Laboratories that keep samples in coded tubes lose time and make errors when they read them one by one. They need a benchtop tube rack barcode reader that images every Data Matrix code under a standing rack in one go, and the linear code on the rack's short rear face. We supply laboratories and builders of sample-handling machines, so racks arrive by hand or by gripper. Many come straight from the freezer and drip; water must not reach the inside, and the top is wiped with alcohol.

It is a mid-priced instrument: cost matters, but a misread sample costs more. The maker is an ordinary instrument shop with machining, sheet metal, plastics printing, finishing and electronics assembly, and has suppliers for castings, mouldings, extrusions, gears, springs, glass and optics.

| Need | Target or limit |
|---|---|
| Volume | 300 a year |
| Rack | ANSI/SLAS 1 footprint, 127.76 × 85.48 mm; 0.5 kg filled |
| Tube codes | cells down to 0.15 mm, lying 0.5 to 3 mm above the rack's standing surface |
| Time to image a rack | 8 s at most |
| Single tubes | up to 15 mm across, and slim tubes of the 9 mm pitch |
| Rack's linear code | up to 60 mm long |
| Gripper fingers | 45 mm wide, 12 mm thick, on any side, reaching 6 mm below the top surface |
| Bench space | 260 mm wide, 450 mm deep |
| Height | top surface 100 mm, highest point 170 mm |
| Mass | 4 kg at most, without rack |
| Hand on a rack | 50 N |
| Push on anything above the top surface | 50 N, downward or rearward |
| Supply and data | 12 V, 8 W at most; USB 2.0 |

The designer's answer:

## What the codes ask of the picture

A cell needs about three pixels, so 0.15 mm cells ask for 0.05 mm or finer. At 400 dpi a cell gets 0.15 / 0.0635 = 2.4 pixels; at 600 dpi it gets 0.15 / 0.0423 = 3.5. I take 600 dpi. The picture must stay sharp through the whole band of code heights, and the optics must fit under a top surface 100 mm high.

| Way of seeing | At the brief's limits | Verdict |
|---|---|---|
| Contact sensor bar | very flat, but sharp over only a few tenths of a millimetre | out |
| Fixed area camera | with 65 mm of height it sees the end of a 128 mm rack at about 45°; a code 3 mm up a hole shifts by 3 mm and is partly hidden | out |
| Moving line sensor with reducing lens | needs a long light path and one driven axis | chosen |

The sensor has 2660 pixels of 11 µm and sees 2660 × 0.0423 = 112.5 mm. That reaches 56 mm to each side, which covers the rack and the two single-tube places, 42.5 and 48 mm to the right of the middle. A 28 mm lens then stands 136 mm from the codes, so three mirrors fold the path inside a carriage 43 mm high. At f/8 the aperture is 3.5 mm. With focus 2 mm above the glass, a code 1.5 mm out of focus blurs by 1.5 × 3.5 / 136 = 0.039 mm, just under one pixel. That is defocus alone: 0.14 mm of focusing error uses up the rest, and the lens's own blur and one line of motion come on top.

## One motor step, one picture line

The scan starts on a white strip behind the rack and ends beyond the front tube hole: 165 mm. At 25 mm/s that takes 6.6 s.

A screw of 4 mm lead would give nearly the right step, but it must be aligned with the guide rod over 249 mm. A belt pulls without guiding, so I use an MXL belt on a 20-tooth pulley. One turn is 40.64 mm. A 96-step motor through 18:54 and 18:60 gears (10:1) gives 40.64 / 960 = 0.0423 mm per full step, exactly one line. Gear backlash doesn't matter, because pictures are taken in one direction only.

- **Force:** 8 mN m × 10 × 0.75 / 6.47 mm = 9 N. I estimate 3 to 5 N of friction and cable drag, still to be measured.
- **Gears:** at stall the output wheel's teeth carry about 10 N, or 10 / (4 × 0.5 × 0.4) = 13 MPa, which suits acetal against brass.
- **Belt:** a 13 N spring sets the idler, which is then locked. Each run holds 6.5 N, so at 5 N of pull the slack run keeps at least 1.5 N. A stall at 17 N can slacken it, so the carriage homes again afterwards.

The axis is level and needs no brake. A slotted switch gives home, and the frame's end walls stop the carriage 3 mm beyond each end of travel.

## A carriage that may not skew

Two rods would fight each other unless set parallel. One 8 mm rod with two bronze bushes guides the carriage; an acetal pad on a folded rail only stops it rolling. The bushes bear over 52 mm with 0.04 mm play, so the far end of the view can skew by 0.04 / 52 × 124 = 0.1 mm. A steady pull from one side holds that constant during a scan.

The body has tilted mirror seats, a dark chamber and a belt arm in one piece. Sintered nylon makes these without a mould. Its scatter would move the view, so each mirror lies on three ridges, and the sensor board has slots of 1.5 mm each way. Through the optics that moves the view 1.5 × 3.85 = 5.8 mm.

## A cold, wet rack above the optics

The rack stands on 3 mm glass with an anti-fog coating. A foam gasket, squeezed from 3 to 2 mm, runs round the recess and both tube places. The glass is bedded on tape on an aluminium carrier.

Rack and hand make 55 N. Taken as a strip 128 mm wide over 119 mm, the glass sees 1050 N mm / 192 mm³ = 5.5 MPa. The gasket adds an estimated 3 MPa. I hold the sum under 10 MPa and proof-test it.

The deck is milled acetal, 10.1 mm thick. In aluminium it would weigh about 0.7 kg more and take the product past 4 kg. Six steel pillars carry it from the base, so the folded walls don't set the glass height. Gripper reliefs are 7 mm deep on all four sides.

## The code on the rack's end

A reader on the deck would have only 71 mm behind the rack, less its own 39 mm length. At 32 mm a 47° field sees 28 mm. On an arm behind the body it stands 90 mm away and sees 78 mm, looking 20° down over the rear relief. That is 55 mm wide, so the ends of a 60 mm code show only from about 9 mm above the glass; if codes sit lower, it must be widened.

The arm is one aluminium strip, 35 × 3.42 mm, bolted under the base. A 50 N rearward knock at its top gives 50 × 143 = 7150 N mm at the rear screw hole, or 7150 / 59.5 = 120 MPa against a 160 MPa yield. Pressed down at the tip, the cable opening sees 50 × 76 / 39 = 97 MPa.

## Pieces, materials and processes

At 300 a year nothing here repays a mould.

| Pieces | Material | Process and what it asks |
|---|---|---|
| Base plate | galvanised steel | laser; pressed-in nuts and standoffs |
| Wall, front cap | aluminium 5052-H32 | laser, brake, rolled corners; lips stop short of the roll |
| Scanner frame, arm, bench strap | aluminium 5052-H32 | laser and brake; the frame's rod seats reamed after bending |
| Deck | acetal | milled from 12 mm plate, both sides |
| Corner guide | resin | printed |
| Carriage, belt clamp, cable former and clamp | PA12 | sintered; bearing and lens seats reamed |
| Bushes; slide pad | phosphor bronze; acetal | turned |
| Lens sleeve | aluminium 6061-T6 | turned; fine thread |
| Pinions; wheels | brass; acetal | turned and hobbed |
| Motor plate | mild steel | laser; gear centres reamed in one jig |
| Gasket, seal, pads | closed-cell foam | cut |

Bought: motor, belt, lens, mirrors, sensor, coated glass, side reader, pillars, feet and sockets.

## Cables and supply

A flat cable runs from the main board to the carriage in a rolling loop of about 14 mm radius. It is clamped at both ends, so its sockets carry no pull. The side reader's lead passes through the arm's opening to a rear socket. Bare contact faces bond wall, cap, frame and arm to the base.

## Assembly and service

1. Frame, idler, motor, first gears and main board go on the base.
2. The carriage is built and focused on a jig, through a floor hatch that is then sealed.
3. The flat cable is clamped, the carriage set in and the rod pushed through; then the last gear and the belt are fitted, and the belt is tightened.
4. Deck, glass and pillars form one unit. It is stood on for a trial scan while the sides are open.
5. Wall and cap slide on, and the deck is lowered and held by six screws from below. The arm and the bench strap follow.

For service, the unit comes off the bench, and those six screws free the deck and glass together.

## Check against the brief

| Target | Verdict |
|---|---|
| 300 a year, mid price | processes suit the volume; not costed yet, to be done before release |
| SLAS rack | met: recess 86.4 × 128.6 mm |
| 0.15 mm cells, 0.5 to 3 mm up | 3.5 pixels; defocus alone under one pixel, whole blur to be worked out; reading rate to be tested |
| 8 s | met: 6.6 s, if the host never makes the carriage wait |
| Single tubes | met: holes of 16.5 and 8.8 mm |
| 60 mm linear code | field 78 mm, but the ends show only from about 9 mm above the glass; to be tested |
| Gripper fingers | met: smallest relief 55 × 13.7 × 7 mm |
| Bench space | met: 230 × 420 mm with arm and strap |
| Heights | met: 87 and 153 mm |
| Mass | met on a 3.5 kg budget; to be weighed |
| 50 N on rack | glass met by calculation; glass, carrier and seal together to be tested |
| 50 N on arm | arm's strength met by calculation, 1.3 against yield; standing firm met by calculation once the unit is screwed to the bench, to be tested; loose, it slides or tips back at 30 N or less |
| Meltwater, alcohol | two foam seals, acetal deck; to be tested |
| 12 V, 8 W, USB 2.0 | voltage and sockets met; about 7 W summed, to be measured |

Weak spots that remain:

- The carriage needs another 6.6 s to return before the next rack.
- Water can creep 2.3 mm under the deck to the gasket, where a cloth can't reach. Cleaning there means taking off the deck and unscrewing the glass carrier from it; whether laboratories can live with that is still to be asked.
- The outer seal loses squeeze as the deck creeps, most at the front. This is open: the creep must be worked out, and if too little squeeze is left, the front edge needs another pillar.
- The arm springs back about 18 mm under the rearward knock.
- One USB cable has only 62 mm before the arm and must turn aside.
- The bench must be drilled for two screws, which the buyer has yet to agree to.

What I don't accept is a unit that goes over. Loose on the bench, it tips under the same knock from about 34 N × 125 / 151 = 28 N, if it doesn't slide first. So a folded aluminium strap, 100 mm wide, is screwed under the base's front edge and takes two 4 mm screws into the bench.

- **Rearward, 50 N:** the bench screws hold the front down with (50 × 151 − 34 × 125) / 312 = 11 N, and share the 50 N of slide. The strap sees (11 × 32 + 50 × 7.6) / 60 = 12 MPa. Pulling it down through its 0.5 mm gap adds about 3 × 70 000 × 1.9 × 0.5 / (2 × 32²) = 97 MPa if base and feet don't give: 109 MPa in all, against 160 MPa yield.
- **Downward, 50 N on the arm's rearmost point:** they hold (50 × 100 − 34 × 125) / 312 = 2 N.

Screws for wooden and for metal tops, not in the parts list yet, go in the box, and the instructions make screwing down a part of setting up. Before release the fastening is to be tested with a 50 N push on the arm, rearward and downward.

design.py (build123d, millimetres) builds the pieces and their assembly, and ends with product, the parts list, where each made piece names the folder of its shop programs. Its other words: bodies: what moves as one, the first standing still; joins: how the copies of a body hold; joints: a tree, each at 0 in the pose drawn; loose: taken away before the rest moves; stops: copies that meet at the end of a range; couples: gears, screws, belts and cables; springs: their two ends; cables: drawn only; order: each copy with the way it comes from, and how far; show: about six seconds of the product at work; prop: only held or worked on; in_place: wound, tied or threaded where it sits; carries: the load of its use; yearly: how many are made in a year; spec: the ratings, loads, sizes and flows of such a product; drives: what moves each axis; tools: tool points with their payload. Part 1 of 3:

FILE: design.py
"""Benchtop tube rack code reader: a flatbed CCD scanner under a rack recess, with a side barcode arm."""
from math import acos, atan2, cos, degrees, pi, radians, sin, sqrt, tan

from build123d import *


# ---- Housing
WIDTH, LENGTH, HEIGHT, CORNER_R = 230, 309, 87, 12
WALL_T = 1.21
SEAM_Y, SEAM_GAP, SEAM_R = -125.5, 0.5, 1.5
INNER_X, INNER_Y = WIDTH / 2 - WALL_T, LENGTH / 2 - WALL_T
FOOT_D, FOOT_SOLE_D, FOOT_H = 30, 27, 10
FOOT_WEB, FOOT_POCKET_D, FOOT_BUSH_D, FOOT_FLANGE_D, FOOT_FLANGE_T = 4, 11, 6.5, 10, 1
FEET = [(x, y) for y in (-132, 132) for x in (-72, 72)]
BASE_T, BASE_GAP, BASE_SIDE_GAP = 1.9, 0.4, 1.5
BASE_TOP = FOOT_H + BASE_T
M3_CLEAR, M4_CLEAR, M3_CLINCH, M4_CLINCH = 3.4, 4.5, 4.2, 5.4
# A strap holds the front edge to the bench, since a rearward knock on the arm would slide or tip the loose unit
STRAP_W, STRAP_T, STRAP_GAP, STRAP_FRONT, STRAP_BEND, STRAP_REAR = 100, 1.9, 0.5, -175, -142, -125
STRAP_SCREWS, BENCH_HOLES = [(x, -135) for x in (-40, 40)], [(x, -167) for x in (-40, 40)]
# Six pillars carry the deck, and so set the glass's height above the optics
PILLAR_H, PILLAR_AF, PILLAR_STUD, PILLAR_THREAD = 65, 5.5, 6, 8
PILLARS = [(x, y) for x in (-99, 99) for y in (-120, 50)] + [(-99, 135), (52, 144)]
DECK_Z, DECK_GAP = BASE_TOP + PILLAR_H, 0.4
WALL_Z, WALL_TOP = FOOT_H - WALL_T, DECK_Z - DECK_GAP
# Wall and cap slide onto the base. Their folded lips are screwed under it, and pins in the deck hold their upper edges
LIP_W, LIP_R, LIP_HOLE_X = 12, WALL_T, 107.5
LIP_SETBACK, LIP_SLANT, LIP_ROOT = 7.5, 4, 3  # each lip ends short of the corner, and slants away from the roll that forms it
LIP_END, LIP_RELIEF, LIP_SLIT = LENGTH / 2 - CORNER_R - LIP_SETBACK, 0.6, LIP_R + 1.5 * WALL_T  # a slit frees each lip from the rolled corner
TONGUE_END = SEAM_Y + 3  # the cap's lips reach past the seam, into notches in the wall's
WALL_SCREWS = [(s * LIP_HOLE_X, y) for s in (-1, 1) for y in (-115, 0, 120)]
CAP_SCREWS = [(s * LIP_HOLE_X, -127) for s in (-1, 1)]
DOWEL_D, DOWEL_L, DOWEL_HOLE, DOWEL_DEPTH, DOWEL_PLAY, FORK_L = 3, 8, 2.9, 4.5, 0.2, 8
DOWELS = [(s * LIP_HOLE_X, SEAM_Y + FORK_L - DOWEL_D) for s in (-1, 1)] + [(0, s * (INNER_Y - DOWEL_PLAY - DOWEL_D / 2)) for s in (-1, 1)]


def polar(centre, length, angle):
    return centre[0] + length * cos(radians(angle)), centre[1] + length * sin(radians(angle))


# ---- Deck
DECK_T, DECK_CHAMFER = HEIGHT - DECK_Z, 5.5
GROOVE_X, GROOVE_W, GROOVE_DEPTH, GROOVE_END_DEPTH = 42.5, 1.2, 1.2, 0.5  # shallow down the ends, so that they shed their water outside the seal
# A foam ring lies in a rebate round the underside, and is squeezed by 35% onto the edges of wall and cap
DECK_SEAL_T, DECK_SEAL_PLAY, REBATE_DEPTH, REBATE_SIDE, REBATE_END = 2, 0.2, 0.9, 5, 7
RACK_W, RACK_L, RACK_Y = 85.48, 127.76, 20  # ANSI/SLAS 1 footprint
RECESS_W, RECESS_L, RECESS_R, RECESS_CHAMFER = 86.4, 128.6, 1.7, 3  # clears the ANSI/SLAS 1 footprint
SIDE_RELIEF, END_RELIEF, RELIEF_DEPTH = (116, 78), (55, 156), 7
TUBE_HOLE_D, TUBE_HOLE = 16.5, (GROOVE_X, -56)
GUIDE_AT, GUIDE_D, GUIDE_H, GUIDE_BORE, GUIDE_CONE = (48, 90), 15.5, 8, 8.8, 12  # the bore passes the tubes of a 9 mm pitch, ANSI/SLAS 4
GUIDE_LEG_T, GUIDE_SIDE_LEG, GUIDE_REAR_LEG, GUIDE_PLAY = 5, 13, 7, 0.2
GUIDE_SCREW, GUIDE_THREAD, M2_CORE, M2_CLEAR, M2_SINK = (46, 79), 4.6, 1.6, 2.4, 4.5
INSERT_D, INSERT_L, INSERT_HOLE_DEPTH = 4, 5.7, 6.5

# ---- Window and its carrier
GLASS_W, GLASS_L, GLASS_T, GLASS_Y, GLASS_LAP = 124, 184, 3, 19, 5
SPACER_H, TAPE_T = 4, 0.5  # the spacers take up the glazing tape, the glass and a gap of 0.5 under the deck
CARRIER_TOP = DECK_Z - SPACER_H
GLASS_Z = CARRIER_TOP + TAPE_T
GLASS_TOP = GLASS_Z + GLASS_T
GASKET_W, GASKET_T, GASKET_GROOVE = 3, 3, (4, 1.5)  # squeezed by a third in a groove of the deck, by about 90 N in all
GASKET_OFF, GASKET_R = 3.8, 3.7  # its centre line, outside the wet edges
STRIP_W, STRIP_L, STRIP_T, STRIP_Y = 104, 8, 0.3, 100  # the white reference, on the dry underside of the glass
CARRIER_W, CARRIER_L, CARRIER_T = 160, 210, 1.9
CARRIER_SCREWS = [(x, GLASS_Y + y) for x in (-72, 72) for y in (-65, 0, 65)] + [(x, GLASS_Y + y) for x in (-28, 28) for y in (-98, 98)]

# ---- Side reader arm
ARM_W, ARM_R, ARM_CORNER_R = 35, 10, 4
ARM_T = 3.42
ARM_START_Y, ARM_SCREWS = 15, [(0, 35), (0, 120)]
ARM_KNEE = (217, FOOT_H - ARM_T)
ARM_RISE, ARM_LEAN, ARM_TIP_L, ARM_SLOPE = 157, 12, 96, 20
ARM_APEX = polar(ARM_KNEE, ARM_RISE, 90 - ARM_LEAN)
ARM_TIP = polar(ARM_APEX, ARM_TIP_L, 180 + ARM_SLOPE)
ARM_OPENING, ARM_OPENING_R, ARM_OPENING_AT = (15, 18), 2.5, 89
HEAD_W, HEAD_L, HEAD_H, HEAD_SETBACK, HEAD_WALL = 30, 39, 20, 5.5, 1.5
HEAD_SCREWS, HEAD_SCREW_CLEAR, HEAD_SCREW_SINK = [(x, 36) for x in (-12, 12)], 2.7, 5.6
HEAD_WINDOW, HEAD_WINDOW_Z, HEAD_BEZEL, HEAD_SEAM = (22, 8), -12.5, 2.5, 0.3
HEAD_CABLE_D, CABLE_CLIP_AT, BOOT_X, BOOT_Z, BOOT_L = 3.5, 56, -9.5, -14, 11
TIP_PLANE = Plane((0, *ARM_TIP), x_dir=(1, 0, 0), z_dir=(0, -sin(radians(ARM_SLOPE)), cos(radians(ARM_SLOPE))))
UPRIGHT_PLANE = Plane((0, *ARM_KNEE), x_dir=(-1, 0, 0), z_dir=(0, cos(radians(ARM_LEAN)), -sin(radians(ARM_LEAN))))

# ---- Rack and tubes
RACK_SHOULDER, RACK_H, RACK_STEP, RACK_FLOOR = 18.5, 22.5, 1.7, 1.5
TUBE_PITCH, TUBE_COLUMNS, TUBE_ROWS = 13.5, 6, 8
TUBE_D, TUBE_H, CAP_D, CAP_H = 12.2, 35, 12.8, 8

# ---- Scan axis and frame
HOME_Y, TRAVEL, OVERRUN = 98, 165, 3
POST_H, LEAD_IN = 6, 0.4
FRAME_Z, FRAME_T, FRAME_R = FOOT_H + POST_H, 1.52, 1.52
FRAME_TOP = FRAME_Z + FRAME_T
FRAME_POSTS = [(-60, -115), (66, -115), (-60, 65), (66, 105)]
FRAME_LEFT, FRAME_RIGHT, FRAME_EAR, FRAME_NOTCH = -76, 94, (101, 67, 87), (44, 82)
END_WALL_X, REAR_WALL_X, END_WALL_TOP = 46, 76, 39.5
RAIL_Z, RAIL_EDGE, RAIL_Y = 33, -67, (-122, 80)
ROD_X, ROD_Z, ROD_BORE, ROD_D, ROD_END = 68, 32, 8, 7.96, 4
ROD_PLAY = 0.3  # at each end, for the scatter of the bends
ROD_GROOVE_D, ROD_CLIP_T, ROD_GROOVE_W = 6, 0.7, 0.8  # DIN 6799 size 6

# ---- Carriage; y is measured from the scan line
CAR_X, CAR_FRONT, CAR_REAR, CAR_BOTTOM, CAR_TOP = 55, -60, 18, 22.5, 65.5
CAR_SIDE, CAR_WALL = 2.5, 1.5
FRONT_STOP, REAR_STOP = HOME_Y - TRAVEL + CAR_FRONT - OVERRUN, HOME_Y + CAR_REAR + OVERRUN
ROD_L = REAR_STOP - FRONT_STOP + 2 * (FRAME_T + ROD_PLAY + ROD_END)
BOSS_D, BOSS_Y = 17, (-54, -4)
BUSH_SEAT, BUSH_D, BUSH_L, BUSH_FLANGE_D, BUSH_FLANGE_T = 12, 12.05, 12, 13.5, 1.5
PAD_AT, PAD_D, PAD_NECK_D, PAD_FLANGE, PAD_GAP = (-64, -29), 12, 4, 2.5, 1.8
PAD_SEAT, PAD_STEM_D, PAD_STEM_L, OUTRIGGER_H = 5, 5.06, 6, 8
# Optics: square pixels of 11 um see 0.0423 mm each way, 600 dpi, on a line 112 long; 591 lines a second need 1.6 MHz of the CCD's 5
PIXEL, DPI, FOCAL, CCD_DEPTH = 0.011, 600, 28, 3
REDUCTION = 25.4 / DPI / PIXEL
FOCUS_Z, LENS_Z, LENS_Y = GLASS_TOP + 2, 33, CAR_FRONT + CCD_DEPTH + FOCAL * (1 + 1 / REDUCTION)
# The view from the codes to the lens, (y, z) at each mirror: FOCAL x (1 + REDUCTION) = 135.7 long, and 1 more for the glass
LIGHT_PATH = [(0, FOCUS_Z), (0, 51), (-31.2, 54), (10, LENS_Z), (LENS_Y, LENS_Z)]
LENS_D, LENS_PITCH, LENS_L, LENS_HEAD, LENS_RING, FOCUS_SET = 12, 0.5, 18, (14, 3), (15, 2), 1  # M12 x 0.5, focused by 1 each way
SLEEVE_SEAT, SLEEVE_D, SLEEVE_L, SLEEVE_FLANGE_D, SLEEVE_FLANGE_T = 14, 14.05, 8, 15.5, 1
LENS_RING_Y = LENS_Y + LENS_L / 2 - LENS_HEAD[1] - FOCUS_SET - LENS_RING[1]
SLEEVE_Y, LENS_BLOCK = LENS_RING_Y - SLEEVE_L, (20, SLEEVE_L - 0.3)
HATCH, HATCH_LAP, SEAL_T = (24, 20), 3, 0.3
HATCH_Y = SLEEVE_Y + LENS_BLOCK[1] + HATCH[1] / 2
MIRROR_L, MIRROR_W, MIRROR_T, MIRROR_PLAY, COATING_CLEAR, WINDOW_LEAD = 122, 15, 3, 0.5, 1.5, 0.7
LUG_T, RIDGE_W, RIDGE_H = 2, 1.5, 0.5
LUG_BACK = MIRROR_T + RIDGE_H + LUG_T
CLIP_T, CLIP_R, CLIP_W, CLIP_LEG, CLIP_BACK = 0.3, 1.2, 6, 5.2, 1.2
CLIP_ROOM, CLIP_TOE = 0.25, 4  # the root stays clear of mirror and lug; the jaws lean in, so that only their tips press
CLIP_WEB = LUG_BACK + 2 * (CLIP_ROOM - CLIP_R)
CLIP_EYE, CLIP_EYE_AT, BARB_H = 2.4, 2.8, 0.7
LAMP_AT, LAMP_TILT, LAMP_BOARD, LAMP_SCREW_HOLE = (-11, 60.8), 35, (104, 12, 1), 2.4
LAMP_SCREWS = [(x, -2.5) for x in (-32.5, 32.5)]
# The LEDs close up toward the ends, which makes up for the lens's fall-off out to both single tubes
LEDS = sorted(s * x for s in (-1, 1) for x in (4, 12, 20, 28, 37, 41, 44, 47, 50))
REFLECTOR_AT, REFLECTOR_TILT, REFLECTOR = (7.5, 61.5), -45, (104, 8, 0.5)
SHELF_Z = 57.8
COVER_T, COVER_SLIT, COVER_SLIT_Y = 1.52, (2 * (CAR_X - CAR_SIDE), 26), -4
COVER_SCREWS = [(x, y) for x in (-50.5, 50.5) for y in (-56, 14)]
SENSOR_BOARD, SENSOR_BOARD_V, SENSOR_SCREWS, SENSOR_HOLE, SENSOR_SET = (84, 39, 1.6), 9.5, [(-36, 7), (36, 7)], 3.2, 1.5
CCD_WINDOW, LEAD_NOTCH_X, LEAD_PADS_Y, LEAD_PITCH, SOLDER_ROOM = (47, 16), -24, -3.8, 3.6, (8, 5)
CHAMBER_TOP = LENS_Z + CCD_WINDOW[1] / 2 + CAR_WALL
PILOT_22, PILOT_29 = 1.7, 2.3  # for tapping screws 2.2 and 2.9
BELT_ARM_Y, BELT_ARM_T, CLAMP_SCREW_DZ, CLAMP_H, CLAMP_T, CLAMP_GAP, CLAMP_GROOVES = (-38, -22), 8, 4.7, 17, 3.3, 0.3, 9
FLAG_X, FLAG_Y, FLAG_T, FLAG_Z = 86, (-30, -18), 1.5, 23
SWITCH_Y, SWITCH_PITCH, SWITCH_EAR = 77, 19, 2.5
SWITCH_SCREWS = [(FLAG_X + s * SWITCH_PITCH / 2, SWITCH_Y) for s in (-1, 1)]

# ---- Drive: 96 steps a turn, 10 : 1, 20 teeth of MXL pitch, so 0.0423 mm a step
MODULE, PINION_TEETH, MIDDLE_TEETH, OUTPUT_TEETH, BACKLASH = 0.5, 18, 54, 60, 0.06
BELT_PITCH, PULLEY_TEETH, BELT_TEETH, BELT_W, BELT_BACK = 2.032, 20, 232, 3.2, 0.63  # ISO 5296 MXL
PITCH_R = BELT_PITCH * PULLEY_TEETH / (2 * pi)
PULLEY_R = PITCH_R - 0.254
PULLEY_GROOVE_W, PULLEY_GROOVE_DEPTH = 1.2, 0.7
PULLEY_AT, MIDDLE_ANGLE, MOTOR_ANGLE, EAR_ANGLE = (86, 97), 70, 100, 140
MIDDLE_AT = polar(PULLEY_AT, MODULE * (PINION_TEETH + OUTPUT_TEETH) / 2, MIDDLE_ANGLE)
MOTOR_AT = polar(MIDDLE_AT, MODULE * (PINION_TEETH + MIDDLE_TEETH) / 2, MOTOR_ANGLE)
BELT_SPAN = (BELT_TEETH - PULLEY_TEETH) * BELT_PITCH / 2
IDLER_AT = (PULLEY_AT[0], PULLEY_AT[1] - BELT_SPAN)
MOTOR_D, MOTOR_H, MOTOR_EAR_R, MOTOR_EAR_T, MOTOR_PILOT, MOTOR_SHAFT = 35, 15, 21, 0.8, 10, 3  # 35 mm can-stack flange
MOTOR_SCREWS = [polar(MOTOR_AT, s * MOTOR_EAR_R, EAR_ANGLE) for s in (-1, 1)]
PLATE_POST_H, PLATE_T = 25, 3.04
PLATE_Z = FOOT_H + PLATE_POST_H
PLATE_POSTS = [(105, 93), (105, 146), (67, 144)]
PLATE_OUTLINE = [(79, 88), (110.5, 88), (110.5, 152), (62, 152), (62, 129), (79, 129)]
PIN_SEAT, PIN_SPIGOT_D, PIN_SPIGOT_L, PIN_COLLAR_D, PIN_COLLAR_T = 4, 4.03, 3, 7, 1
GEAR_BORE, PIN_D, PIN_CHAMFER, GEAR_L, END_PLAY = 4, 3.95, 0.3, 14.5, 0.2
PIN_GROOVE_D, PIN_CLIP_T, PIN_GROOVE_W, PIN_END = 3.2, 0.6, 0.7, 1.5  # DIN 6799 size 3.2
GEAR_Z = PLATE_Z + PLATE_T + PIN_COLLAR_T
WHEEL_T, WHEEL_BORE, HUB_D, HUB_L = 4, 7, 7.06, 4.5
KNURL_L = 3  # on each hub, bush and stem that is pressed into plastic
MOTOR_PINION_L, MOTOR_PINION_BORE = 5.5, 2.98
FLANGE_D, FLANGE_T, BELT_SEAT = 15, 1, (6, 10)
BELT_Z = GEAR_Z + sum(BELT_SEAT) / 2
BELT_X = PULLEY_AT[0] - PULLEY_R - BELT_BACK
BLOCK_W, BLOCK_H, BLOCK_LUG, BLOCK_LUG_T, BLOCK_SLOT_Y, BLOCK_SLOT_L = 14, 20.5, 19.5, 4, 13, 6.4
BLOCK_PIN_DEPTH, PULL_Z = 5, 9.5
IDLER_Z = FRAME_TOP + BLOCK_H + PIN_COLLAR_T
IDLER_SCREW = (IDLER_AT[0], IDLER_AT[1] + BLOCK_SLOT_Y)
SPRING_D, SPRING_WIRE, SPRING_FITTED, SPRING_FREE, SPRING_COILS = 5.5, 0.7, 12, 17, 8

# ---- Main board and rear sockets
MAIN_BOARD, MAIN_AT, MAIN_HOLE = (120, 68, 1.6), (-18, 118.5), 3.2
MAIN_TOP = FRAME_Z + MAIN_BOARD[2]
BONDED_POSTS = [(-73, 147), (-12, 147), (37, 147)]  # plated holes beside the sockets bond their shells and the ground plane to the case
MAIN_POSTS = [(-73, 90), (37, 90), *BONDED_POSTS]
SOCKET_FACE_Y = INNER_Y - 0.4
JACK_X, USB_B_X, USB_A_X = -60, (-28, 4), 22  # none lies under a groove of the deck
JACK, JACK_AXIS = (9, 14.4, 11), 6.5  # 5.5 x 2.1 DC jack
USB_B, USB_A, USB_A_AXIS = (12, 16.4, 11), (13.2, 14, 6.8), 3.9  # USB 2.0 receptacles
USB_A_PLUG, PLUG_GRIP = (12, 4.5), 0.04
SHIELD_LEGS = [(x + s * half, SOCKET_FACE_Y - 10.3) for x, half in ((USB_B_X[0], 6.02), (USB_B_X[1], 6.02), (USB_A_X, 6.57)) for s in (-1, 1)]
JACK_LEGS = [(JACK_X + x, SOCKET_FACE_Y - y) for x, y in ((0, 13.7), (0, 7.7), (-4.7, 10.7))]
MOTOR_SOCKET, HOME_SOCKET, MAIN_FFC = (10, 128), (28, 128), (0, 89)
FLAT_CLIP, FLAT_CLIP_SLOT, HOME_CLIP = (18, 4, 3.2), (0.7, 2.4), (63, 92)
LAMP_SOCKET, SENSOR_FFC = (LEAD_NOTCH_X, 16), (0, 25)
PH_PITCH, PH_H = 2, 6  # JST PH
FFC_BODY, FFC_SLIDER = (18, 5.6, 2.5), (20, 0.9)  # 12-way flat cable at 1.0 pitch; the slider draws out by 1.9
UPRIGHT_FFC = (14, 3, 5.2)  # for the same cable, on the back of the sensor board

# ---- Flat cable, 315 long
# From a clamp on the frame it runs forward, rolls up in a loop of R12 or more, and comes back through a slot in the sensor board.
# Inside the carriage it is clamped under a former, and only then turns up round it into its socket. 12 of the upper run are left at the front stop.
CABLE_W, CABLE_T, CABLE_PLAY, LOOP_Y, APRON = 13, 0.3, 0.8, -49, (24, -145)
CABLE_PAD, CABLE_PAD_ROOM = (CABLE_W, 5, 2), 1.5  # with the cable on it, the foam is squeezed by 40%
CABLE_CLAMP, CABLE_CLAMP_Y, CABLE_SCREW_X, CABLE_THROAT, M3_SINK = (32, 10, 3), 72, 11, 0.7, 6.8
CABLE_SCREWS = [(s * CABLE_SCREW_X, CABLE_CLAMP_Y) for s in (-1, 1)]
FRAME_NUTS = [*SWITCH_SCREWS, IDLER_SCREW, *CABLE_SCREWS]
FORMER_R, FORMER_Y, FORMER_FLAT, FORMER_FLARE, FORMER_W = 6, -45.5, 5.5, 3, CABLE_W + 2 * CABLE_PLAY
FORMER_Z = LENS_Z + SENSOR_FFC[1] - CABLE_T / 2 - 2 * FORMER_R
FORMER_EAR, FORMER_EAR_Z, FORMER_PLAY = (27, 6, 2), 4, 0.3
FORMER_SCREWS = [(x, -FORMER_FLAT / 2) for x in (-10.5, 10.5)]
CABLE_SLOT, CABLE_SLOT_V = (18, 7), 14

ON_BASE = (Align.CENTER, Align.CENTER, Align.MIN)
HANGING = (Align.CENTER, Align.CENTER, Align.MAX)


# ---------------------------------------------------------------- sketches that several pieces use
def bent_section(line, t, r):
    """Sheet of thickness t to the left of a line, with inside radius r at each bend."""
    points = [Vector(p) for p in line]
    ways = [(b - a).normalized() for a, b in zip(points, points[1:])]
    lefts = [Vector(-w.Y, w.X) for w in ways]
    mitres = [lefts[0], *[(a + b) / (1 + a.dot(b)) for a, b in zip(lefts, lefts[1:])], lefts[-1]]
    others = [p + m * t for p, m in zip(points, mitres)]
    with BuildSketch() as section:
        Polygon(*points, *others[::-1], align=None)
        for k in range(1, len(points) - 1):
            outer, inner = (points[k], others[k]) if ways[k - 1].cross(ways[k]).Z > 0 else (others[k], points[k])
            fillet(section.vertices().sort_by_distance(inner)[0], r)
            fillet(section.vertices().sort_by_distance(outer)[0], r + t)
    return section.sketch


def half_section(points):
    """The (radius, z) outline of a round piece."""
    with BuildSketch(Plane.XZ) as section:
        Polygon(*points, align=None)
    return section.sketch


def bore_section(d, z0, z1):
    """A through bore with a lead-in at each end."""
    r = d / 2
    return half_section([(0, z0), (r + LEAD_IN, z0), (r, z0 + LEAD_IN), (r, z1 - LEAD_IN), (r + LEAD_IN, z1), (0, z1)])


def gear_outline(teeth):
    """Involute teeth of 20 degrees, the first on +x."""
    pitch_r, pressure = MODULE * teeth / 2, radians(20)
    base_r, root_r, tip_r = pitch_r * cos(pressure), pitch_r - 1.25 * MODULE, pitch_r + MODULE

    def half_angle(r):
        a = acos(min(base_r / r, 1))
        return degrees((pi * MODULE / 2 - BACKLASH) / (2 * pitch_r) + tan(pressure) - pressure - tan(a) + a)

    flank = [max(base_r, root_r), pitch_r, tip_r]
    with BuildSketch() as outline:
        with BuildLine():
            for k in range(teeth):
                at = lambda r, side, step=0: polar((0, 0), r, 360 * (k + step) / teeth + side * half_angle(r))
                for side in (-1, 1):
                    ThreePointArc(*[at(r, side) for r in flank])
                    if base_r > root_r:
                        Line(at(root_r, side), at(base_r, side))
                Line(at(tip_r, -1), at(tip_r, 1))
                Line(at(root_r, 1), at(root_r, -1, 1))
        make_face()
    return outline.sketch


def wall_plan(y0, y1):
    """The white wall seen from above, between two values of y."""
    with BuildSketch() as plan:
        RectangleRounded(WIDTH, LENGTH, CORNER_R)
        RectangleRounded(2 * INNER_X, 2 * INNER_Y, CORNER_R - WALL_T, mode=Mode.SUBTRACT)
        with Locations((0, (y0 + y1) / 2)):
            Rectangle(WIDTH + 2, y1 - y0, mode=Mode.INTERSECT)
    return plan.sketch


def side_sections(upper_lip):
    """Both sides of the housing with their lips, as (x, z)."""
    x, edge = WIDTH / 2, WIDTH / 2 - LIP_W
    with BuildSketch() as sections:
        add(bent_section([(edge, WALL_Z), (x, WALL_Z), (x, WALL_TOP), *[(edge, WALL_TOP)] * upper_lip], WALL_T, LIP_R))
        mirror(about=Plane.YZ)
    return sections.sketch


def lip_corner(way):
    """What is cut from a right-hand lip, as (x, y), to clear the roll at the rear corner (way 1) or the front one (-1)."""
    root, edge = WIDTH / 2 - LIP_ROOT, WIDTH / 2 - LIP_W
    return [(x, way * y) for x, y in ((root, LIP_END), (edge, LIP_END), (edge, LIP_END - LIP_SLANT), (root - LIP_SLANT, LIP_END - LIP_SLANT))]


def lip_tongue(play=0):
    """The end of the cap's right-hand lip, as (x, y); with play, the wall's notch for it."""
    root, edge, start = WIDTH / 2 - LIP_ROOT - SEAM_GAP + play, WIDTH / 2 - LIP_W, SEAM_Y - SEAM_GAP / 2
    return [(edge, start), (root, start), (root, TONGUE_END + play), (edge, TONGUE_END + play)]


def both_sides(points):
    with BuildSketch() as plan:
        Polygon(*points, align=None)
        mirror(about=Plane.YZ)
    return plan.sketch


def fork_plan():
    """A slot with a flared mouth at y = 0, which runs onto a pin in the deck."""
    half = DOWEL_D / 2 + DOWEL_PLAY
    with BuildSketch() as plan:
        SlotOverall(2 * FORK_L, 2 * half, rotation=90)
        Polygon((-half - 1, 0), (half + 1, 0), (half, 2), (-half, 2), align=None)
    return plan.sketch


def recess_plan(grow=0):
    """The rack recess with its four gripper reliefs."""
    with BuildSketch() as plan:
        with Locations((0, RACK_Y)):
            for w, l in ((RECESS_W, RECESS_L), SIDE_RELIEF, END_RELIEF):
                RectangleRounded(w + 2 * grow, l + 2 * grow, RECESS_R + grow)
    return plan.sketch


def guide_plan(grow=0):
    """The corner guide's ring and legs, before the rack's corner is taken out."""
    x, y = RECESS_W / 2, RACK_Y + RECESS_L / 2
    with BuildSketch() as plan:
        with Locations(GUIDE_AT):
            Circle(GUIDE_D / 2 + grow)
        with Locations((x + GUIDE_LEG_T + grow, y + GUIDE_LEG_T + grow)):
            RectangleRounded(GUIDE_REAR_LEG + GUIDE_LEG_T + 2 * grow, GUIDE_SIDE_LEG + GUIDE_LEG_T + 2 * grow, RECESS_R + grow, align=Align.MAX)
    return plan.sketch


def gasket_plan(width):
    """One narrow closed rim round all that gets wet: the recess, the single tube hole and the corner guide's pocket."""
    side, front, rear = RECESS_W / 2 + GASKET_OFF, RACK_Y - RECESS_L / 2 - GASKET_OFF, RACK_Y + RECESS_L / 2 + GASKET_OFF
    hole, ring = TUBE_HOLE_D / 2 + GASKET_OFF, GUIDE_D / 2 + GASKET_OFF
    hole_left, hole_right, hole_front = TUBE_HOLE[0] - hole, TUBE_HOLE[0] + hole, TUBE_HOLE[1] - hole
    guide_left, guide_front = side - GUIDE_REAR_LEG - 2 * GASKET_OFF, rear - GUIDE_SIDE_LEG - 2 * GASKET_OFF
    guide_right, guide_rear = GUIDE_AT[0] + ring, GUIDE_AT[1] + ring
    with BuildSketch() as plan:
        Polygon((-side, front), (hole_left, front), (hole_left, hole_front), (hole_right, hole_front), (hole_right, TUBE_HOLE[1] + hole), (side, TUBE_HOLE[1] + hole),
                (side, guide_front), (guide_right, guide_front), (guide_right, guide_rear), (guide_left, guide_rear), (guide_left, rear), (-side, rear), align=None)
        fillet(plan.vertices(), GASKET_R)
        middle = plan.face()
        offset(amount=width / 2)
        offset(middle, amount=-width / 2, mode=Mode.SUBTRACT)
    return plan.sketch


def rebate_plan(grow=0):
    """What stands of the deck's underside inside the rebate for its seal."""
    with BuildSketch() as plan:
        RectangleRounded(WIDTH - 2 * (REBATE_SIDE - grow), LENGTH - 2 * (REBATE_END - grow), CORNER_R - REBATE_SIDE + grow)
    return plan.sketch


def shelf_plane(at, tilt):
    """A seat across the carriage whose normal leans toward +y by tilt."""
    return Plane((0, *at), x_dir=(1, 0, 0), z_dir=(0, sin(radians(tilt)), cos(radians(tilt))))


def mirror_plane(before, at, after):
    """A mirror's normal halves the angle between the rays that meet on it."""
    normal = (Vector(before) - Vector(at)).normalized() + (Vector(after) - Vector(at)).normalized()
    return shelf_plane(at, degrees(atan2(normal.X, normal.Y)))


MIRROR_PLANES = [mirror_plane(*LIGHT_PATH[k:k + 3]) for k in range(len(LIGHT_PATH) - 2)]
LAMP_PLANE, REFLECTOR_PLANE = shelf_plane(LAMP_AT, LAMP_TILT), shelf_plane(REFLECTOR_AT, REFLECTOR_TILT)
SENSOR_PLANE = Plane((0, CAR_FRONT, LENS_Z), x_dir=(1, 0, 0), z_dir=(0, -1, 0))


# ---------------------------------------------------------------- housing
def rear_openings():
    """Socket openings and the arm's notch in the rear wall, as (x, z)"""
    with BuildSketch() as openings:
        with Locations((JACK_X, MAIN_TOP + JACK_AXIS)):
            Circle(5)
        with Locations(*[(x, MAIN_TOP + USB_B[2] / 2) for x in USB_B_X]):
            RectangleRounded(USB_B[0] + 1, USB_B[2] + 1, 1)
        with Locations((USB_A_X, MAIN_TOP + USB_A_AXIS)):
            RectangleRounded(USB_A[0] + 2, USB_A[2] + 1, 1)
        with Locations((0, FOOT_H + 0.3)):
            RectangleRounded(ARM_W + 1, 6, 1, align=(Align.CENTER, Align.MAX))
    return openings.sketch


def make_wall():
    front = SEAM_Y + SEAM_GAP / 2
    with BuildPart() as wall:
        with BuildSketch(Plane.XY.offset(WALL_Z)):
            add(wall_plan(LIP_END, LENGTH))
        extrude(amount=WALL_TOP - WALL_Z)
        with BuildSketch(Plane.XZ.offset(-LIP_END)):
            add(side_sections(upper_lip=True))
        extrude(amount=LIP_END - front)
        with Locations(*[(0, LIP_END + LIP_RELIEF / 2, z) for z in (WALL_Z, WALL_TOP)]):
            Box(WIDTH, LIP_RELIEF, 2 * LIP_SLIT, mode=Mode.SUBTRACT)
        with BuildSketch(Plane.XY.offset(WALL_Z), Plane.XY.offset(WALL_TOP - WALL_T)):
            add(both_sides(lip_corner(1)))
        with BuildSketch(Plane.XY.offset(WALL_Z)):
            add(both_sides(lip_tongue(SEAM_GAP)))
        extrude(amount=WALL_T, dir=(0, 0, 1), mode=Mode.SUBTRACT)
        with Locations(*[(*p, FOOT_H) for p in WALL_SCREWS]):
            Hole(M3_CLEAR / 2, WALL_T)
        with BuildSketch(Plane.XY.offset(WALL_TOP)):
            with Locations((-LIP_HOLE_X, front), (LIP_HOLE_X, front)):
                add(fork_plan())
        extrude(amount=-WALL_T, mode=Mode.SUBTRACT)
        with BuildSketch(Plane.XZ.offset(-LENGTH / 2)):
            add(rear_openings())
        extrude(amount=2 * WALL_T, mode=Mode.SUBTRACT)
    return wall.part


def make_front_cap():
    rear = SEAM_Y - SEAM_GAP / 2
    with BuildPart() as cap:
        with BuildSketch(Plane.XY.offset(WALL_Z)):
            add(wall_plan(-LENGTH, -LIP_END))
        extrude(amount=WALL_TOP - WALL_Z)
        with BuildSketch(Plane.XZ.offset(-rear)):
            add(side_sections(upper_lip=False))
        extrude(amount=LIP_END + rear)
        fillet(cap.edges().filter_by(Axis.X).group_by(Axis.Y)[-1].group_by(Axis.Z)[-1], SEAM_R)
        with Locations((0, -LIP_END - LIP_RELIEF / 2, WALL_Z)):
            Box(WIDTH, LIP_RELIEF, 2 * LIP_SLIT, mode=Mode.SUBTRACT)
        with BuildSketch(Plane.XY.offset(WALL_Z)):
            add(both_sides(lip_corner(-1)))
        extrude(amount=WALL_T, dir=(0, 0, 1), mode=Mode.SUBTRACT)
        with BuildSketch(Plane.XY.offset(WALL_Z)):
            add(both_sides(lip_tongue()))
        extrude(amount=WALL_T, dir=(0, 0, 1))
        with Locations(*[(*p, FOOT_H) for p in CAP_SCREWS]):
            Hole(M3_CLEAR / 2, WALL_T)
    return cap.part


def make_pillar():
    """A hexagon spacer, tapped below; its stud goes into the deck, and its shoulder bears on the insert."""
    with BuildPart() as pillar:
        with BuildSketch():
            RegularPolygon(PILLAR_AF / 2, 6, major_radius=False)
        extrude(amount=PILLAR_H)
        Cylinder(1.5, PILLAR_H + PILLAR_STUD, align=ON_BASE)
        chamfer(pillar.edges().group_by(Axis.Z)[-1], LEAD_IN)
        Cylinder(1.5, PILLAR_THREAD, align=ON_BASE, mode=Mode.SUBTRACT)
    return pillar.part


def base_plan():
    with BuildSketch() as plan:
        RectangleRounded(2 * (INNER_X - BASE_SIDE_GAP), 2 * (INNER_Y - BASE_GAP), CORNER_R - WALL_T - BASE_GAP)
        for places, d in ((PILLARS, M3_CLEAR), (FRAME_POSTS + MAIN_POSTS + PLATE_POSTS + WALL_SCREWS + CAP_SCREWS, M3_CLINCH), (FEET + ARM_SCREWS + STRAP_SCREWS, M4_CLINCH)):
            with Locations(*places):
                Circle(d / 2, mode=Mode.SUBTRACT)
    return plan.sketch


def make_base_plate():
    with BuildPart() as base:
        extrude(base_plan(), amount=BASE_T)
    return base.part


def make_deck():
    """z = 0 is the underside."""
    with BuildPart() as deck:
        with BuildSketch():
            RectangleRounded(WIDTH, LENGTH, CORNER_R)
        extrude(amount=DECK_T)
        chamfer(deck.edges().group_by(Axis.Z)[-1], DECK_CHAMFER)
        # Recess, reliefs and their lead-in
        with BuildSketch(Plane.XY.offset(DECK_T)):
            add(recess_plan())
        extrude(amount=-RELIEF_DEPTH, mode=Mode.SUBTRACT)
        chamfer(deck.faces().sort_by(Axis.Z)[-1].inner_wires()[0].edges(), RECESS_CHAMFER)
        with BuildSketch():
            with Locations((0, RACK_Y)):
                RectangleRounded(RECESS_W, RECESS_L, RECESS_R)
            with Locations(TUBE_HOLE):
                Circle(TUBE_HOLE_D / 2)
            with Locations(GUIDE_AT):
                Circle(GUIDE_BORE / 2)
        extrude(amount=DECK_T, mode=Mode.SUBTRACT)
        with BuildSketch(Plane.XY.offset(DECK_T)):
            add(guide_plan(GUIDE_PLAY))
        extrude(amount=-GUIDE_H, mode=Mode.SUBTRACT)
        # Two grooves run along the top, over the chamfers and down both ends
        y, z, slant = LENGTH / 2 - GROOVE_END_DEPTH, DECK_T - GROOVE_DEPTH, DECK_CHAMFER + GROOVE_DEPTH * (sqrt(2) - 1) - GROOVE_END_DEPTH
        with BuildSketch(Plane.YZ.offset(-GROOVE_X), Plane.YZ.offset(GROOVE_X)):
            Rectangle(LENGTH + 2, DECK_T + 1, align=(Align.CENTER, Align.MIN))
            Polygon((-y, 0), (y, 0), (y, z - slant), (y - slant, z), (slant - y, z), (-y, z - slant), align=None, mode=Mode.SUBTRACT)
            with Locations((RACK_Y, 0)):
                Rectangle(RECESS_L - 2, 3 * DECK_T, mode=Mode.SUBTRACT)
        extrude(amount=GROOVE_W / 2, both=True, mode=Mode.SUBTRACT)
        # Rebate for the deck's seal and groove for the window's gasket
        with BuildSketch():
            Rectangle(WIDTH, LENGTH)
            add(rebate_plan(), mode=Mode.SUBTRACT)
        extrude(amount=REBATE_DEPTH, mode=Mode.SUBTRACT)
        extrude(gasket_plan(GASKET_GROOVE[0]), amount=GASKET_GROOVE[1], mode=Mode.SUBTRACT)
        with Locations(*PILLARS, *CARRIER_SCREWS):  # for inserts
            Cylinder(INSERT_D / 2, INSERT_HOLE_DEPTH, align=ON_BASE, mode=Mode.SUBTRACT)
        with Locations(*DOWELS):
            Cylinder(DOWEL_HOLE / 2, DOWEL_DEPTH, align=ON_BASE, mode=Mode.SUBTRACT)
        with Locations(Plane((*GUIDE_SCREW, 0), z_dir=(0, 0, -1))):
            CounterSinkHole(M2_CLEAR / 2, M2_SINK / 2, counter_sink_angle=90)
    return deck.part


def make_corner_guide():
    """Lines one corner of the recess, with the deck's own lead-in; its ring leads a small tube down to the glass. One screw holds it from below."""
    with BuildPart() as guide:
        extrude(guide_plan(), amount=GUIDE_H)
        with BuildSketch(Plane.XY.offset(GUIDE_H - RECESS_CHAMFER)) as recess:
            with Locations((0, RACK_Y)):
                RectangleRounded(RECESS_W, RECESS_L, RECESS_R)
        extrude(amount=RECESS_CHAMFER, taper=-45, mode=Mode.SUBTRACT)
        extrude(recess.sketch, amount=-GUIDE_H, mode=Mode.SUBTRACT)
        with Locations((*GUIDE_AT, GUIDE_H)):
            CounterSinkHole(GUIDE_BORE / 2, GUIDE_CONE / 2, counter_sink_angle=70)
        with Locations(GUIDE_SCREW):
            Cylinder(M2_CORE / 2, GUIDE_THREAD + 0.7, align=ON_BASE, mode=Mode.SUBTRACT)
    return guide.part


def make_window():
    with BuildPart() as glass:
        Box(GLASS_W, GLASS_L, GLASS_T, align=ON_BASE)
    return glass.part


def make_window_gasket():
    with BuildPart() as gasket:
        extrude(gasket_plan(GASKET_W), amount=GASKET_T)
    return gasket.part


def make_glazing_tape():
    """Beds the glass on the carrier and bonds it."""
    with BuildPart() as tape:
        with BuildSketch():
            RectangleRounded(GLASS_W, GLASS_L, 1)
            RectangleRounded(GLASS_W - 2 * GLASS_LAP, GLASS_L - 2 * GLASS_LAP, 3, mode=Mode.SUBTRACT)
        extrude(amount=TAPE_T)
    return tape.part


def make_deck_seal():
    """One closed ring; the deck's two end dowels pass through it."""
    with BuildPart() as seal:
        with BuildSketch():
            RectangleRounded(WIDTH - 2 * DECK_SEAL_PLAY, LENGTH - 2 * DECK_SEAL_PLAY, CORNER_R - DECK_SEAL_PLAY)
            add(rebate_plan(DECK_SEAL_PLAY), mode=Mode.SUBTRACT)
            with Locations(*[p for p in DOWELS if p[0] == 0]):
                Circle(DOWEL_D / 2, mode=Mode.SUBTRACT)
        extrude(amount=-DECK_SEAL_T)
    return seal.part


def make_calibration_strip():
    with BuildPart() as strip:
        with BuildSketch():
            RectangleRounded(STRIP_W, STRIP_L, 1)
        extrude(amount=STRIP_T)
    return strip.part


def make_deck_carrier():
    with BuildPart() as carrier:
        with BuildSketch():
            with Locations((0, GLASS_Y)):
                RectangleRounded(CARRIER_W, CARRIER_L, 6)
                RectangleRounded(GLASS_W - 2 * GLASS_LAP, GLASS_L - 2 * GLASS_LAP, 3, mode=Mode.SUBTRACT)
            with Locations(*CARRIER_SCREWS):
                Circle(M3_CLEAR / 2, mode=Mode.SUBTRACT)
        extrude(amount=CARRIER_T)
    return carrier.part


def make_foot():
    with BuildPart() as foot:
        pocket, bush, flange, seat = FOOT_POCKET_D / 2, FOOT_BUSH_D / 2, FOOT_FLANGE_D / 2, FOOT_H - FOOT_WEB
        revolve(half_section([(pocket, 0), (FOOT_SOLE_D / 2, 0), (FOOT_D / 2, FOOT_H), (bush, FOOT_H), (bush, seat + FOOT_FLANGE_T),
                              (flange, seat + FOOT_FLANGE_T), (flange, seat), (pocket, seat)]), Axis.Z)
        fillet(foot.edges().group_by(Axis.Z)[0].sort_by(SortBy.LENGTH)[-1], 1)
    return foot.part


def make_foot_bush():
    """Moulded into the foot. The screw is tightened on it, and so ends level with its nut, 2 under the main board"""
    with BuildPart() as bush:
        Cylinder(FOOT_BUSH_D / 2, FOOT_WEB, align=ON_BASE)
        Cylinder(FOOT_FLANGE_D / 2, FOOT_FLANGE_T, align=ON_BASE)
        Hole(M4_CLEAR / 2)
    return bush.part


def make_bench_strap():
    """Steps down from the base to the bench, and passes under the front cap. It stands just off the bench until it is screwed down, so that the feet carry the unit."""
    low, high = STRAP_GAP, FOOT_H - STRAP_T
    with BuildPart() as strap:
        with BuildSketch(Plane.YZ):
            add(bent_section([(STRAP_FRONT, low), (STRAP_BEND - (high - low), low), (STRAP_BEND, high), (STRAP_REAR, high)], STRAP_T, STRAP_T))
        extrude(amount=STRAP_W / 2, both=True)
        fillet(strap.edges().filter_by(Axis.Z), 4)
        with Locations(*STRAP_SCREWS, *BENCH_HOLES):
            Hole(M4_CLEAR / 2)
    return strap.part


# ---------------------------------------------------------------- side reader
def make_arm():
    with BuildPart() as arm:
        with BuildSketch(Plane.YZ):
            add(bent_section([(ARM_START_Y, ARM_KNEE[1]), ARM_KNEE, ARM_APEX, ARM_TIP], ARM_T, ARM_R))
        extrude(amount=ARM_W / 2, both=True)
        across = [e for e in arm.edges().filter_by(GeomType.LINE) if abs(e.length - ARM_T) < 1e-3]
        fillet([e for e in across if e.center().Y < ARM_TIP[0] + ARM_T], ARM_CORNER_R)
        with BuildSketch(UPRIGHT_PLANE):
            with Locations((0, ARM_OPENING_AT)):
                RectangleRounded(*ARM_OPENING, ARM_OPENING_R)
        extrude(amount=-ARM_T, mode=Mode.SUBTRACT)
        with Locations(TIP_PLANE):
            with Locations(*HEAD_SCREWS):
                CounterSinkHole(HEAD_SCREW_CLEAR / 2, HEAD_SCREW_SINK / 2, depth=ARM_T + 1, counter_sink_angle=90)
        with Locations(*[(*p, FOOT_H) for p in ARM_SCREWS]):
            Hole(M4_CLEAR / 2, ARM_T)
    return arm.part


def make_reader_case():
    """The head's pieces share one origin: the middle of its upper front edge."""
    with BuildPart() as case:
        with Locations((0, HEAD_L / 2, 0)):
            Box(HEAD_W, HEAD_L, HEAD_H, align=HANGING)
        fillet(case.edges(), 0.8)
        with BuildSketch(Plane.XZ.offset(-HEAD_BEZEL)):  # the seam behind the bezel
            with Locations((0, -HEAD_H / 2)):
                Rectangle(HEAD_W + 1, HEAD_H + 1)
                RectangleRounded(HEAD_W - 2 * HEAD_SEAM, HEAD_H - 2 * HEAD_SEAM, 0.5, mode=Mode.SUBTRACT)
        extrude(amount=-HEAD_SEAM, mode=Mode.SUBTRACT)
        with Locations((0, HEAD_L / 2 + 0.5, -HEAD_WALL)):
            Box(HEAD_W - 2 * HEAD_WALL, HEAD_L - 2 * HEAD_WALL - 1, HEAD_H - 2 * HEAD_WALL, align=HANGING, mode=Mode.SUBTRACT)
        with Locations(*[(x, y - HEAD_SETBACK, 0) for x, y in HEAD_SCREWS]):
            Cylinder(2.4, 7, align=HANGING)
            Hole(1.25, 5.5)
        with BuildSketch(Plane.XZ):
            with Locations((0, -HEAD_H / 2)):
                RectangleRounded(HEAD_W - 4, HEAD_H - 4, 0.5)
        extrude(amount=-0.6, mode=Mode.SUBTRACT)
        with BuildSketch(Plane.XZ):
            with Locations((0, HEAD_WINDOW_Z)):
                RectangleRounded(*HEAD_WINDOW, 0.5)
        extrude(amount=-3, mode=Mode.SUBTRACT)
        with Locations(Plane.XZ.offset(-HEAD_L)):
            with Locations((BOOT_X, BOOT_Z)):
                Hole(3, HEAD_WALL)
    return case.part


def make_reader_window():
    with BuildPart() as pane:
        with Locations((0, HEAD_WALL + 1.5, HEAD_WINDOW_Z)):
            Box(HEAD_WINDOW[0] + 3, 1, HEAD_WINDOW[1] + 3)
    return pane.part


def make_scan_engine():
    """Light source, lens and aimer in front, the decoder's two chips on top"""
    with BuildPart() as engine:
        floor = HEAD_WALL - HEAD_H
        with Locations((0, 13, floor)):
            Box(21, 15, 11.5, align=ON_BASE)
        with BuildSketch(Plane.XZ.offset(-5.5)):
            with Locations((-6.5, HEAD_WINDOW_Z)):
                Rectangle(5.5, 5)
            with Locations((7, HEAD_WINDOW_Z)):
                Circle(2.2)
        extrude(amount=-2.5, mode=Mode.SUBTRACT)
        with BuildSketch(Plane.XZ.offset(-5.5)):
            with Locations((0.5, HEAD_WINDOW_Z)):
                Circle(3)
        extrude(amount=1.5)
        with Locations((-5, 13, floor + 11.5), (5, 13, floor + 11.5)):
            Box(8, 11, 1.2, align=ON_BASE)
    return engine.part


def make_reader_interface():
    """The head's USB board, with the socket for the engine's 12-way flat cable"""
    with BuildPart() as board:
        floor = HEAD_WALL - HEAD_H
        with Locations((0, 29.5, floor)):
            Box(24, 13, 1.2, align=ON_BASE)
        with Locations((0, 25.5, floor)):
            Box(10, 4, 3.2, align=ON_BASE)
        with Locations((0, 32, floor)):
            Box(6, 6, 2.2, align=ON_BASE)
    return board.part


def make_reader_boot():
    with BuildPart() as boot:
        bore = HEAD_CABLE_D / 2 + 0.1
        revolve(half_section([(bore, -HEAD_WALL), (3, -HEAD_WALL), (3, 0), (3.8, 0), (2.6, BOOT_L), (bore, BOOT_L)]), Axis.Z)
    return boot.part


def make_cable_clip():
    with BuildPart() as clip:
        with BuildSketch(Plane.XZ):
            Rectangle(14, 1.2, align=(Align.CENTER, Align.MIN))
            with Locations((0, 3.4)):
                Circle(3.2)
                Circle(2.1, mode=Mode.SUBTRACT)
                Rectangle(2.6, 4, align=(Align.CENTER, Align.MIN), mode=Mode.SUBTRACT)
        extrude(amount=4, both=True)
    return clip.part


def make_usb_plug():
    """USB 2.0 type A; the origin is at the mouth of its socket."""
    with BuildPart() as plug:
        with Locations((0, -2.5, 0)):
            Box(USB_A_PLUG[0], 12, USB_A_PLUG[1])
        with BuildSketch(Plane.XZ.offset(-3.5)):
            RectangleRounded(15.5, 7.5, 2)
        extrude(amount=-20)
        with BuildSketch(Plane.XZ.offset(-23.5)):
            Circle(3.2)
        extrude(amount=-8, taper=5)
    return plug.part


# ---------------------------------------------------------------- scanner frame and guide
def frame_floor_plan():
    """The frame's floor, out to where its bends begin."""
    left, front, rear = FRAME_LEFT + FRAME_T + FRAME_R, FRONT_STOP + FRAME_R, REAR_STOP - FRAME_R
    ear_x, ear_front, ear_rear = FRAME_EAR
    with BuildSketch() as plan:
        Polygon((left, front), (FRAME_RIGHT, front), (FRAME_RIGHT, ear_front), (ear_x, ear_front), (ear_x, ear_rear), (FRAME_RIGHT, ear_rear),
                (FRAME_RIGHT, rear), (FRAME_NOTCH[0], rear), FRAME_NOTCH, (left, FRAME_NOTCH[1]), align=None)
        fillet([v for v in plan.vertices() if ear_front - 1 < v.Y < ear_rear + 1 and v.X > 0], 2)
        with Locations((0, front)):  # an apron carries the flat cable's loop to the end of the scan
            RectangleRounded(APRON[0], 2 * (front - APRON[1]), 3)
        for places, d in ((FRAME_POSTS, M3_CLEAR), (FRAME_NUTS, M3_CLINCH)):
            with Locations(*places):
                Circle(d / 2, mode=Mode.SUBTRACT)
    return plan.sketch


def make_scanner_frame():
    """A floor with two end walls, which seat the rod and stop the carriage, and the slide rail."""
    front, rear, run = FRONT_STOP - FRAME_T, REAR_STOP + FRAME_T, FRAME_T + FRAME_R + 0.5
    with BuildPart() as frame:
        with BuildSketch(Plane.XY.offset(FRAME_Z)):
            add(frame_floor_plan())
        extrude(amount=FRAME_T)
        with BuildSketch(Plane.YZ.offset(END_WALL_X)):
            add(bent_section([(front, END_WALL_TOP), (front, FRAME_Z), (front + run, FRAME_Z)], FRAME_T, FRAME_R))
        extrude(amount=FRAME_RIGHT - END_WALL_X, dir=(1, 0, 0))
        with BuildSketch(Plane.YZ.offset(END_WALL_X)):
            add(bent_section([(rear - run, FRAME_Z), (rear, FRAME_Z), (rear, END_WALL_TOP)], FRAME_T, FRAME_R))
        extrude(amount=REAR_WALL_X - END_WALL_X, dir=(1, 0, 0))
        with BuildSketch(Plane.XZ.offset(-RAIL_Y[0])):
            add(bent_section([(RAIL_EDGE, RAIL_Z), (FRAME_LEFT, RAIL_Z), (FRAME_LEFT, FRAME_Z), (FRAME_LEFT + run, FRAME_Z)], FRAME_T, FRAME_R))
        extrude(amount=RAIL_Y[1] - RAIL_Y[0], dir=(0, 1, 0))
        with Locations(Plane.XZ.offset(-front)):
            with Locations((ROD_X, ROD_Z)):
                Hole(ROD_BORE / 2, rear - front)
            with Locations((IDLER_AT[0], FRAME_TOP + PULL_Z)):
                Hole(M3_CLEAR / 2, FRAME_T)
    return frame.part


def make_guide_rod():
    with BuildPart() as rod:
        Cylinder(ROD_D / 2, ROD_L, align=ON_BASE)
        chamfer(rod.edges().filter_by(GeomType.CIRCLE), LEAD_IN)
        with BuildSketch(Plane.XY.offset(ROD_END - ROD_GROOVE_W), Plane.XY.offset(ROD_L - ROD_END)):
            Circle(ROD_D)
            Circle(ROD_GROOVE_D / 2, mode=Mode.SUBTRACT)
        extrude(amount=ROD_GROOVE_W, mode=Mode.SUBTRACT)
    return rod.part


def make_home_switch():
    with BuildPart() as switch:
        with BuildSketch():
            SlotCenterToCenter(SWITCH_PITCH, 6)
            with GridLocations(SWITCH_PITCH, 0, 2, 1):
                Circle(1.6, mode=Mode.SUBTRACT)
        extrude(amount=SWITCH_EAR)
        with GridLocations(8.2, 0, 2, 1):
            Box(4.4, 6, 10, align=ON_BASE)
    return switch.part

# ---------------------------------------------------------------- carriage
def hatch_seal_plan(grow=0):
    with BuildSketch() as plan:
        RectangleRounded(*(side + 2 * (HATCH_LAP + grow) for side in HATCH), 2 + grow)
    return plan.sketch


def make_hatch_seal():
    with BuildPart() as seal:
        extrude(hatch_seal_plan(), amount=SEAL_T)
    return seal.part
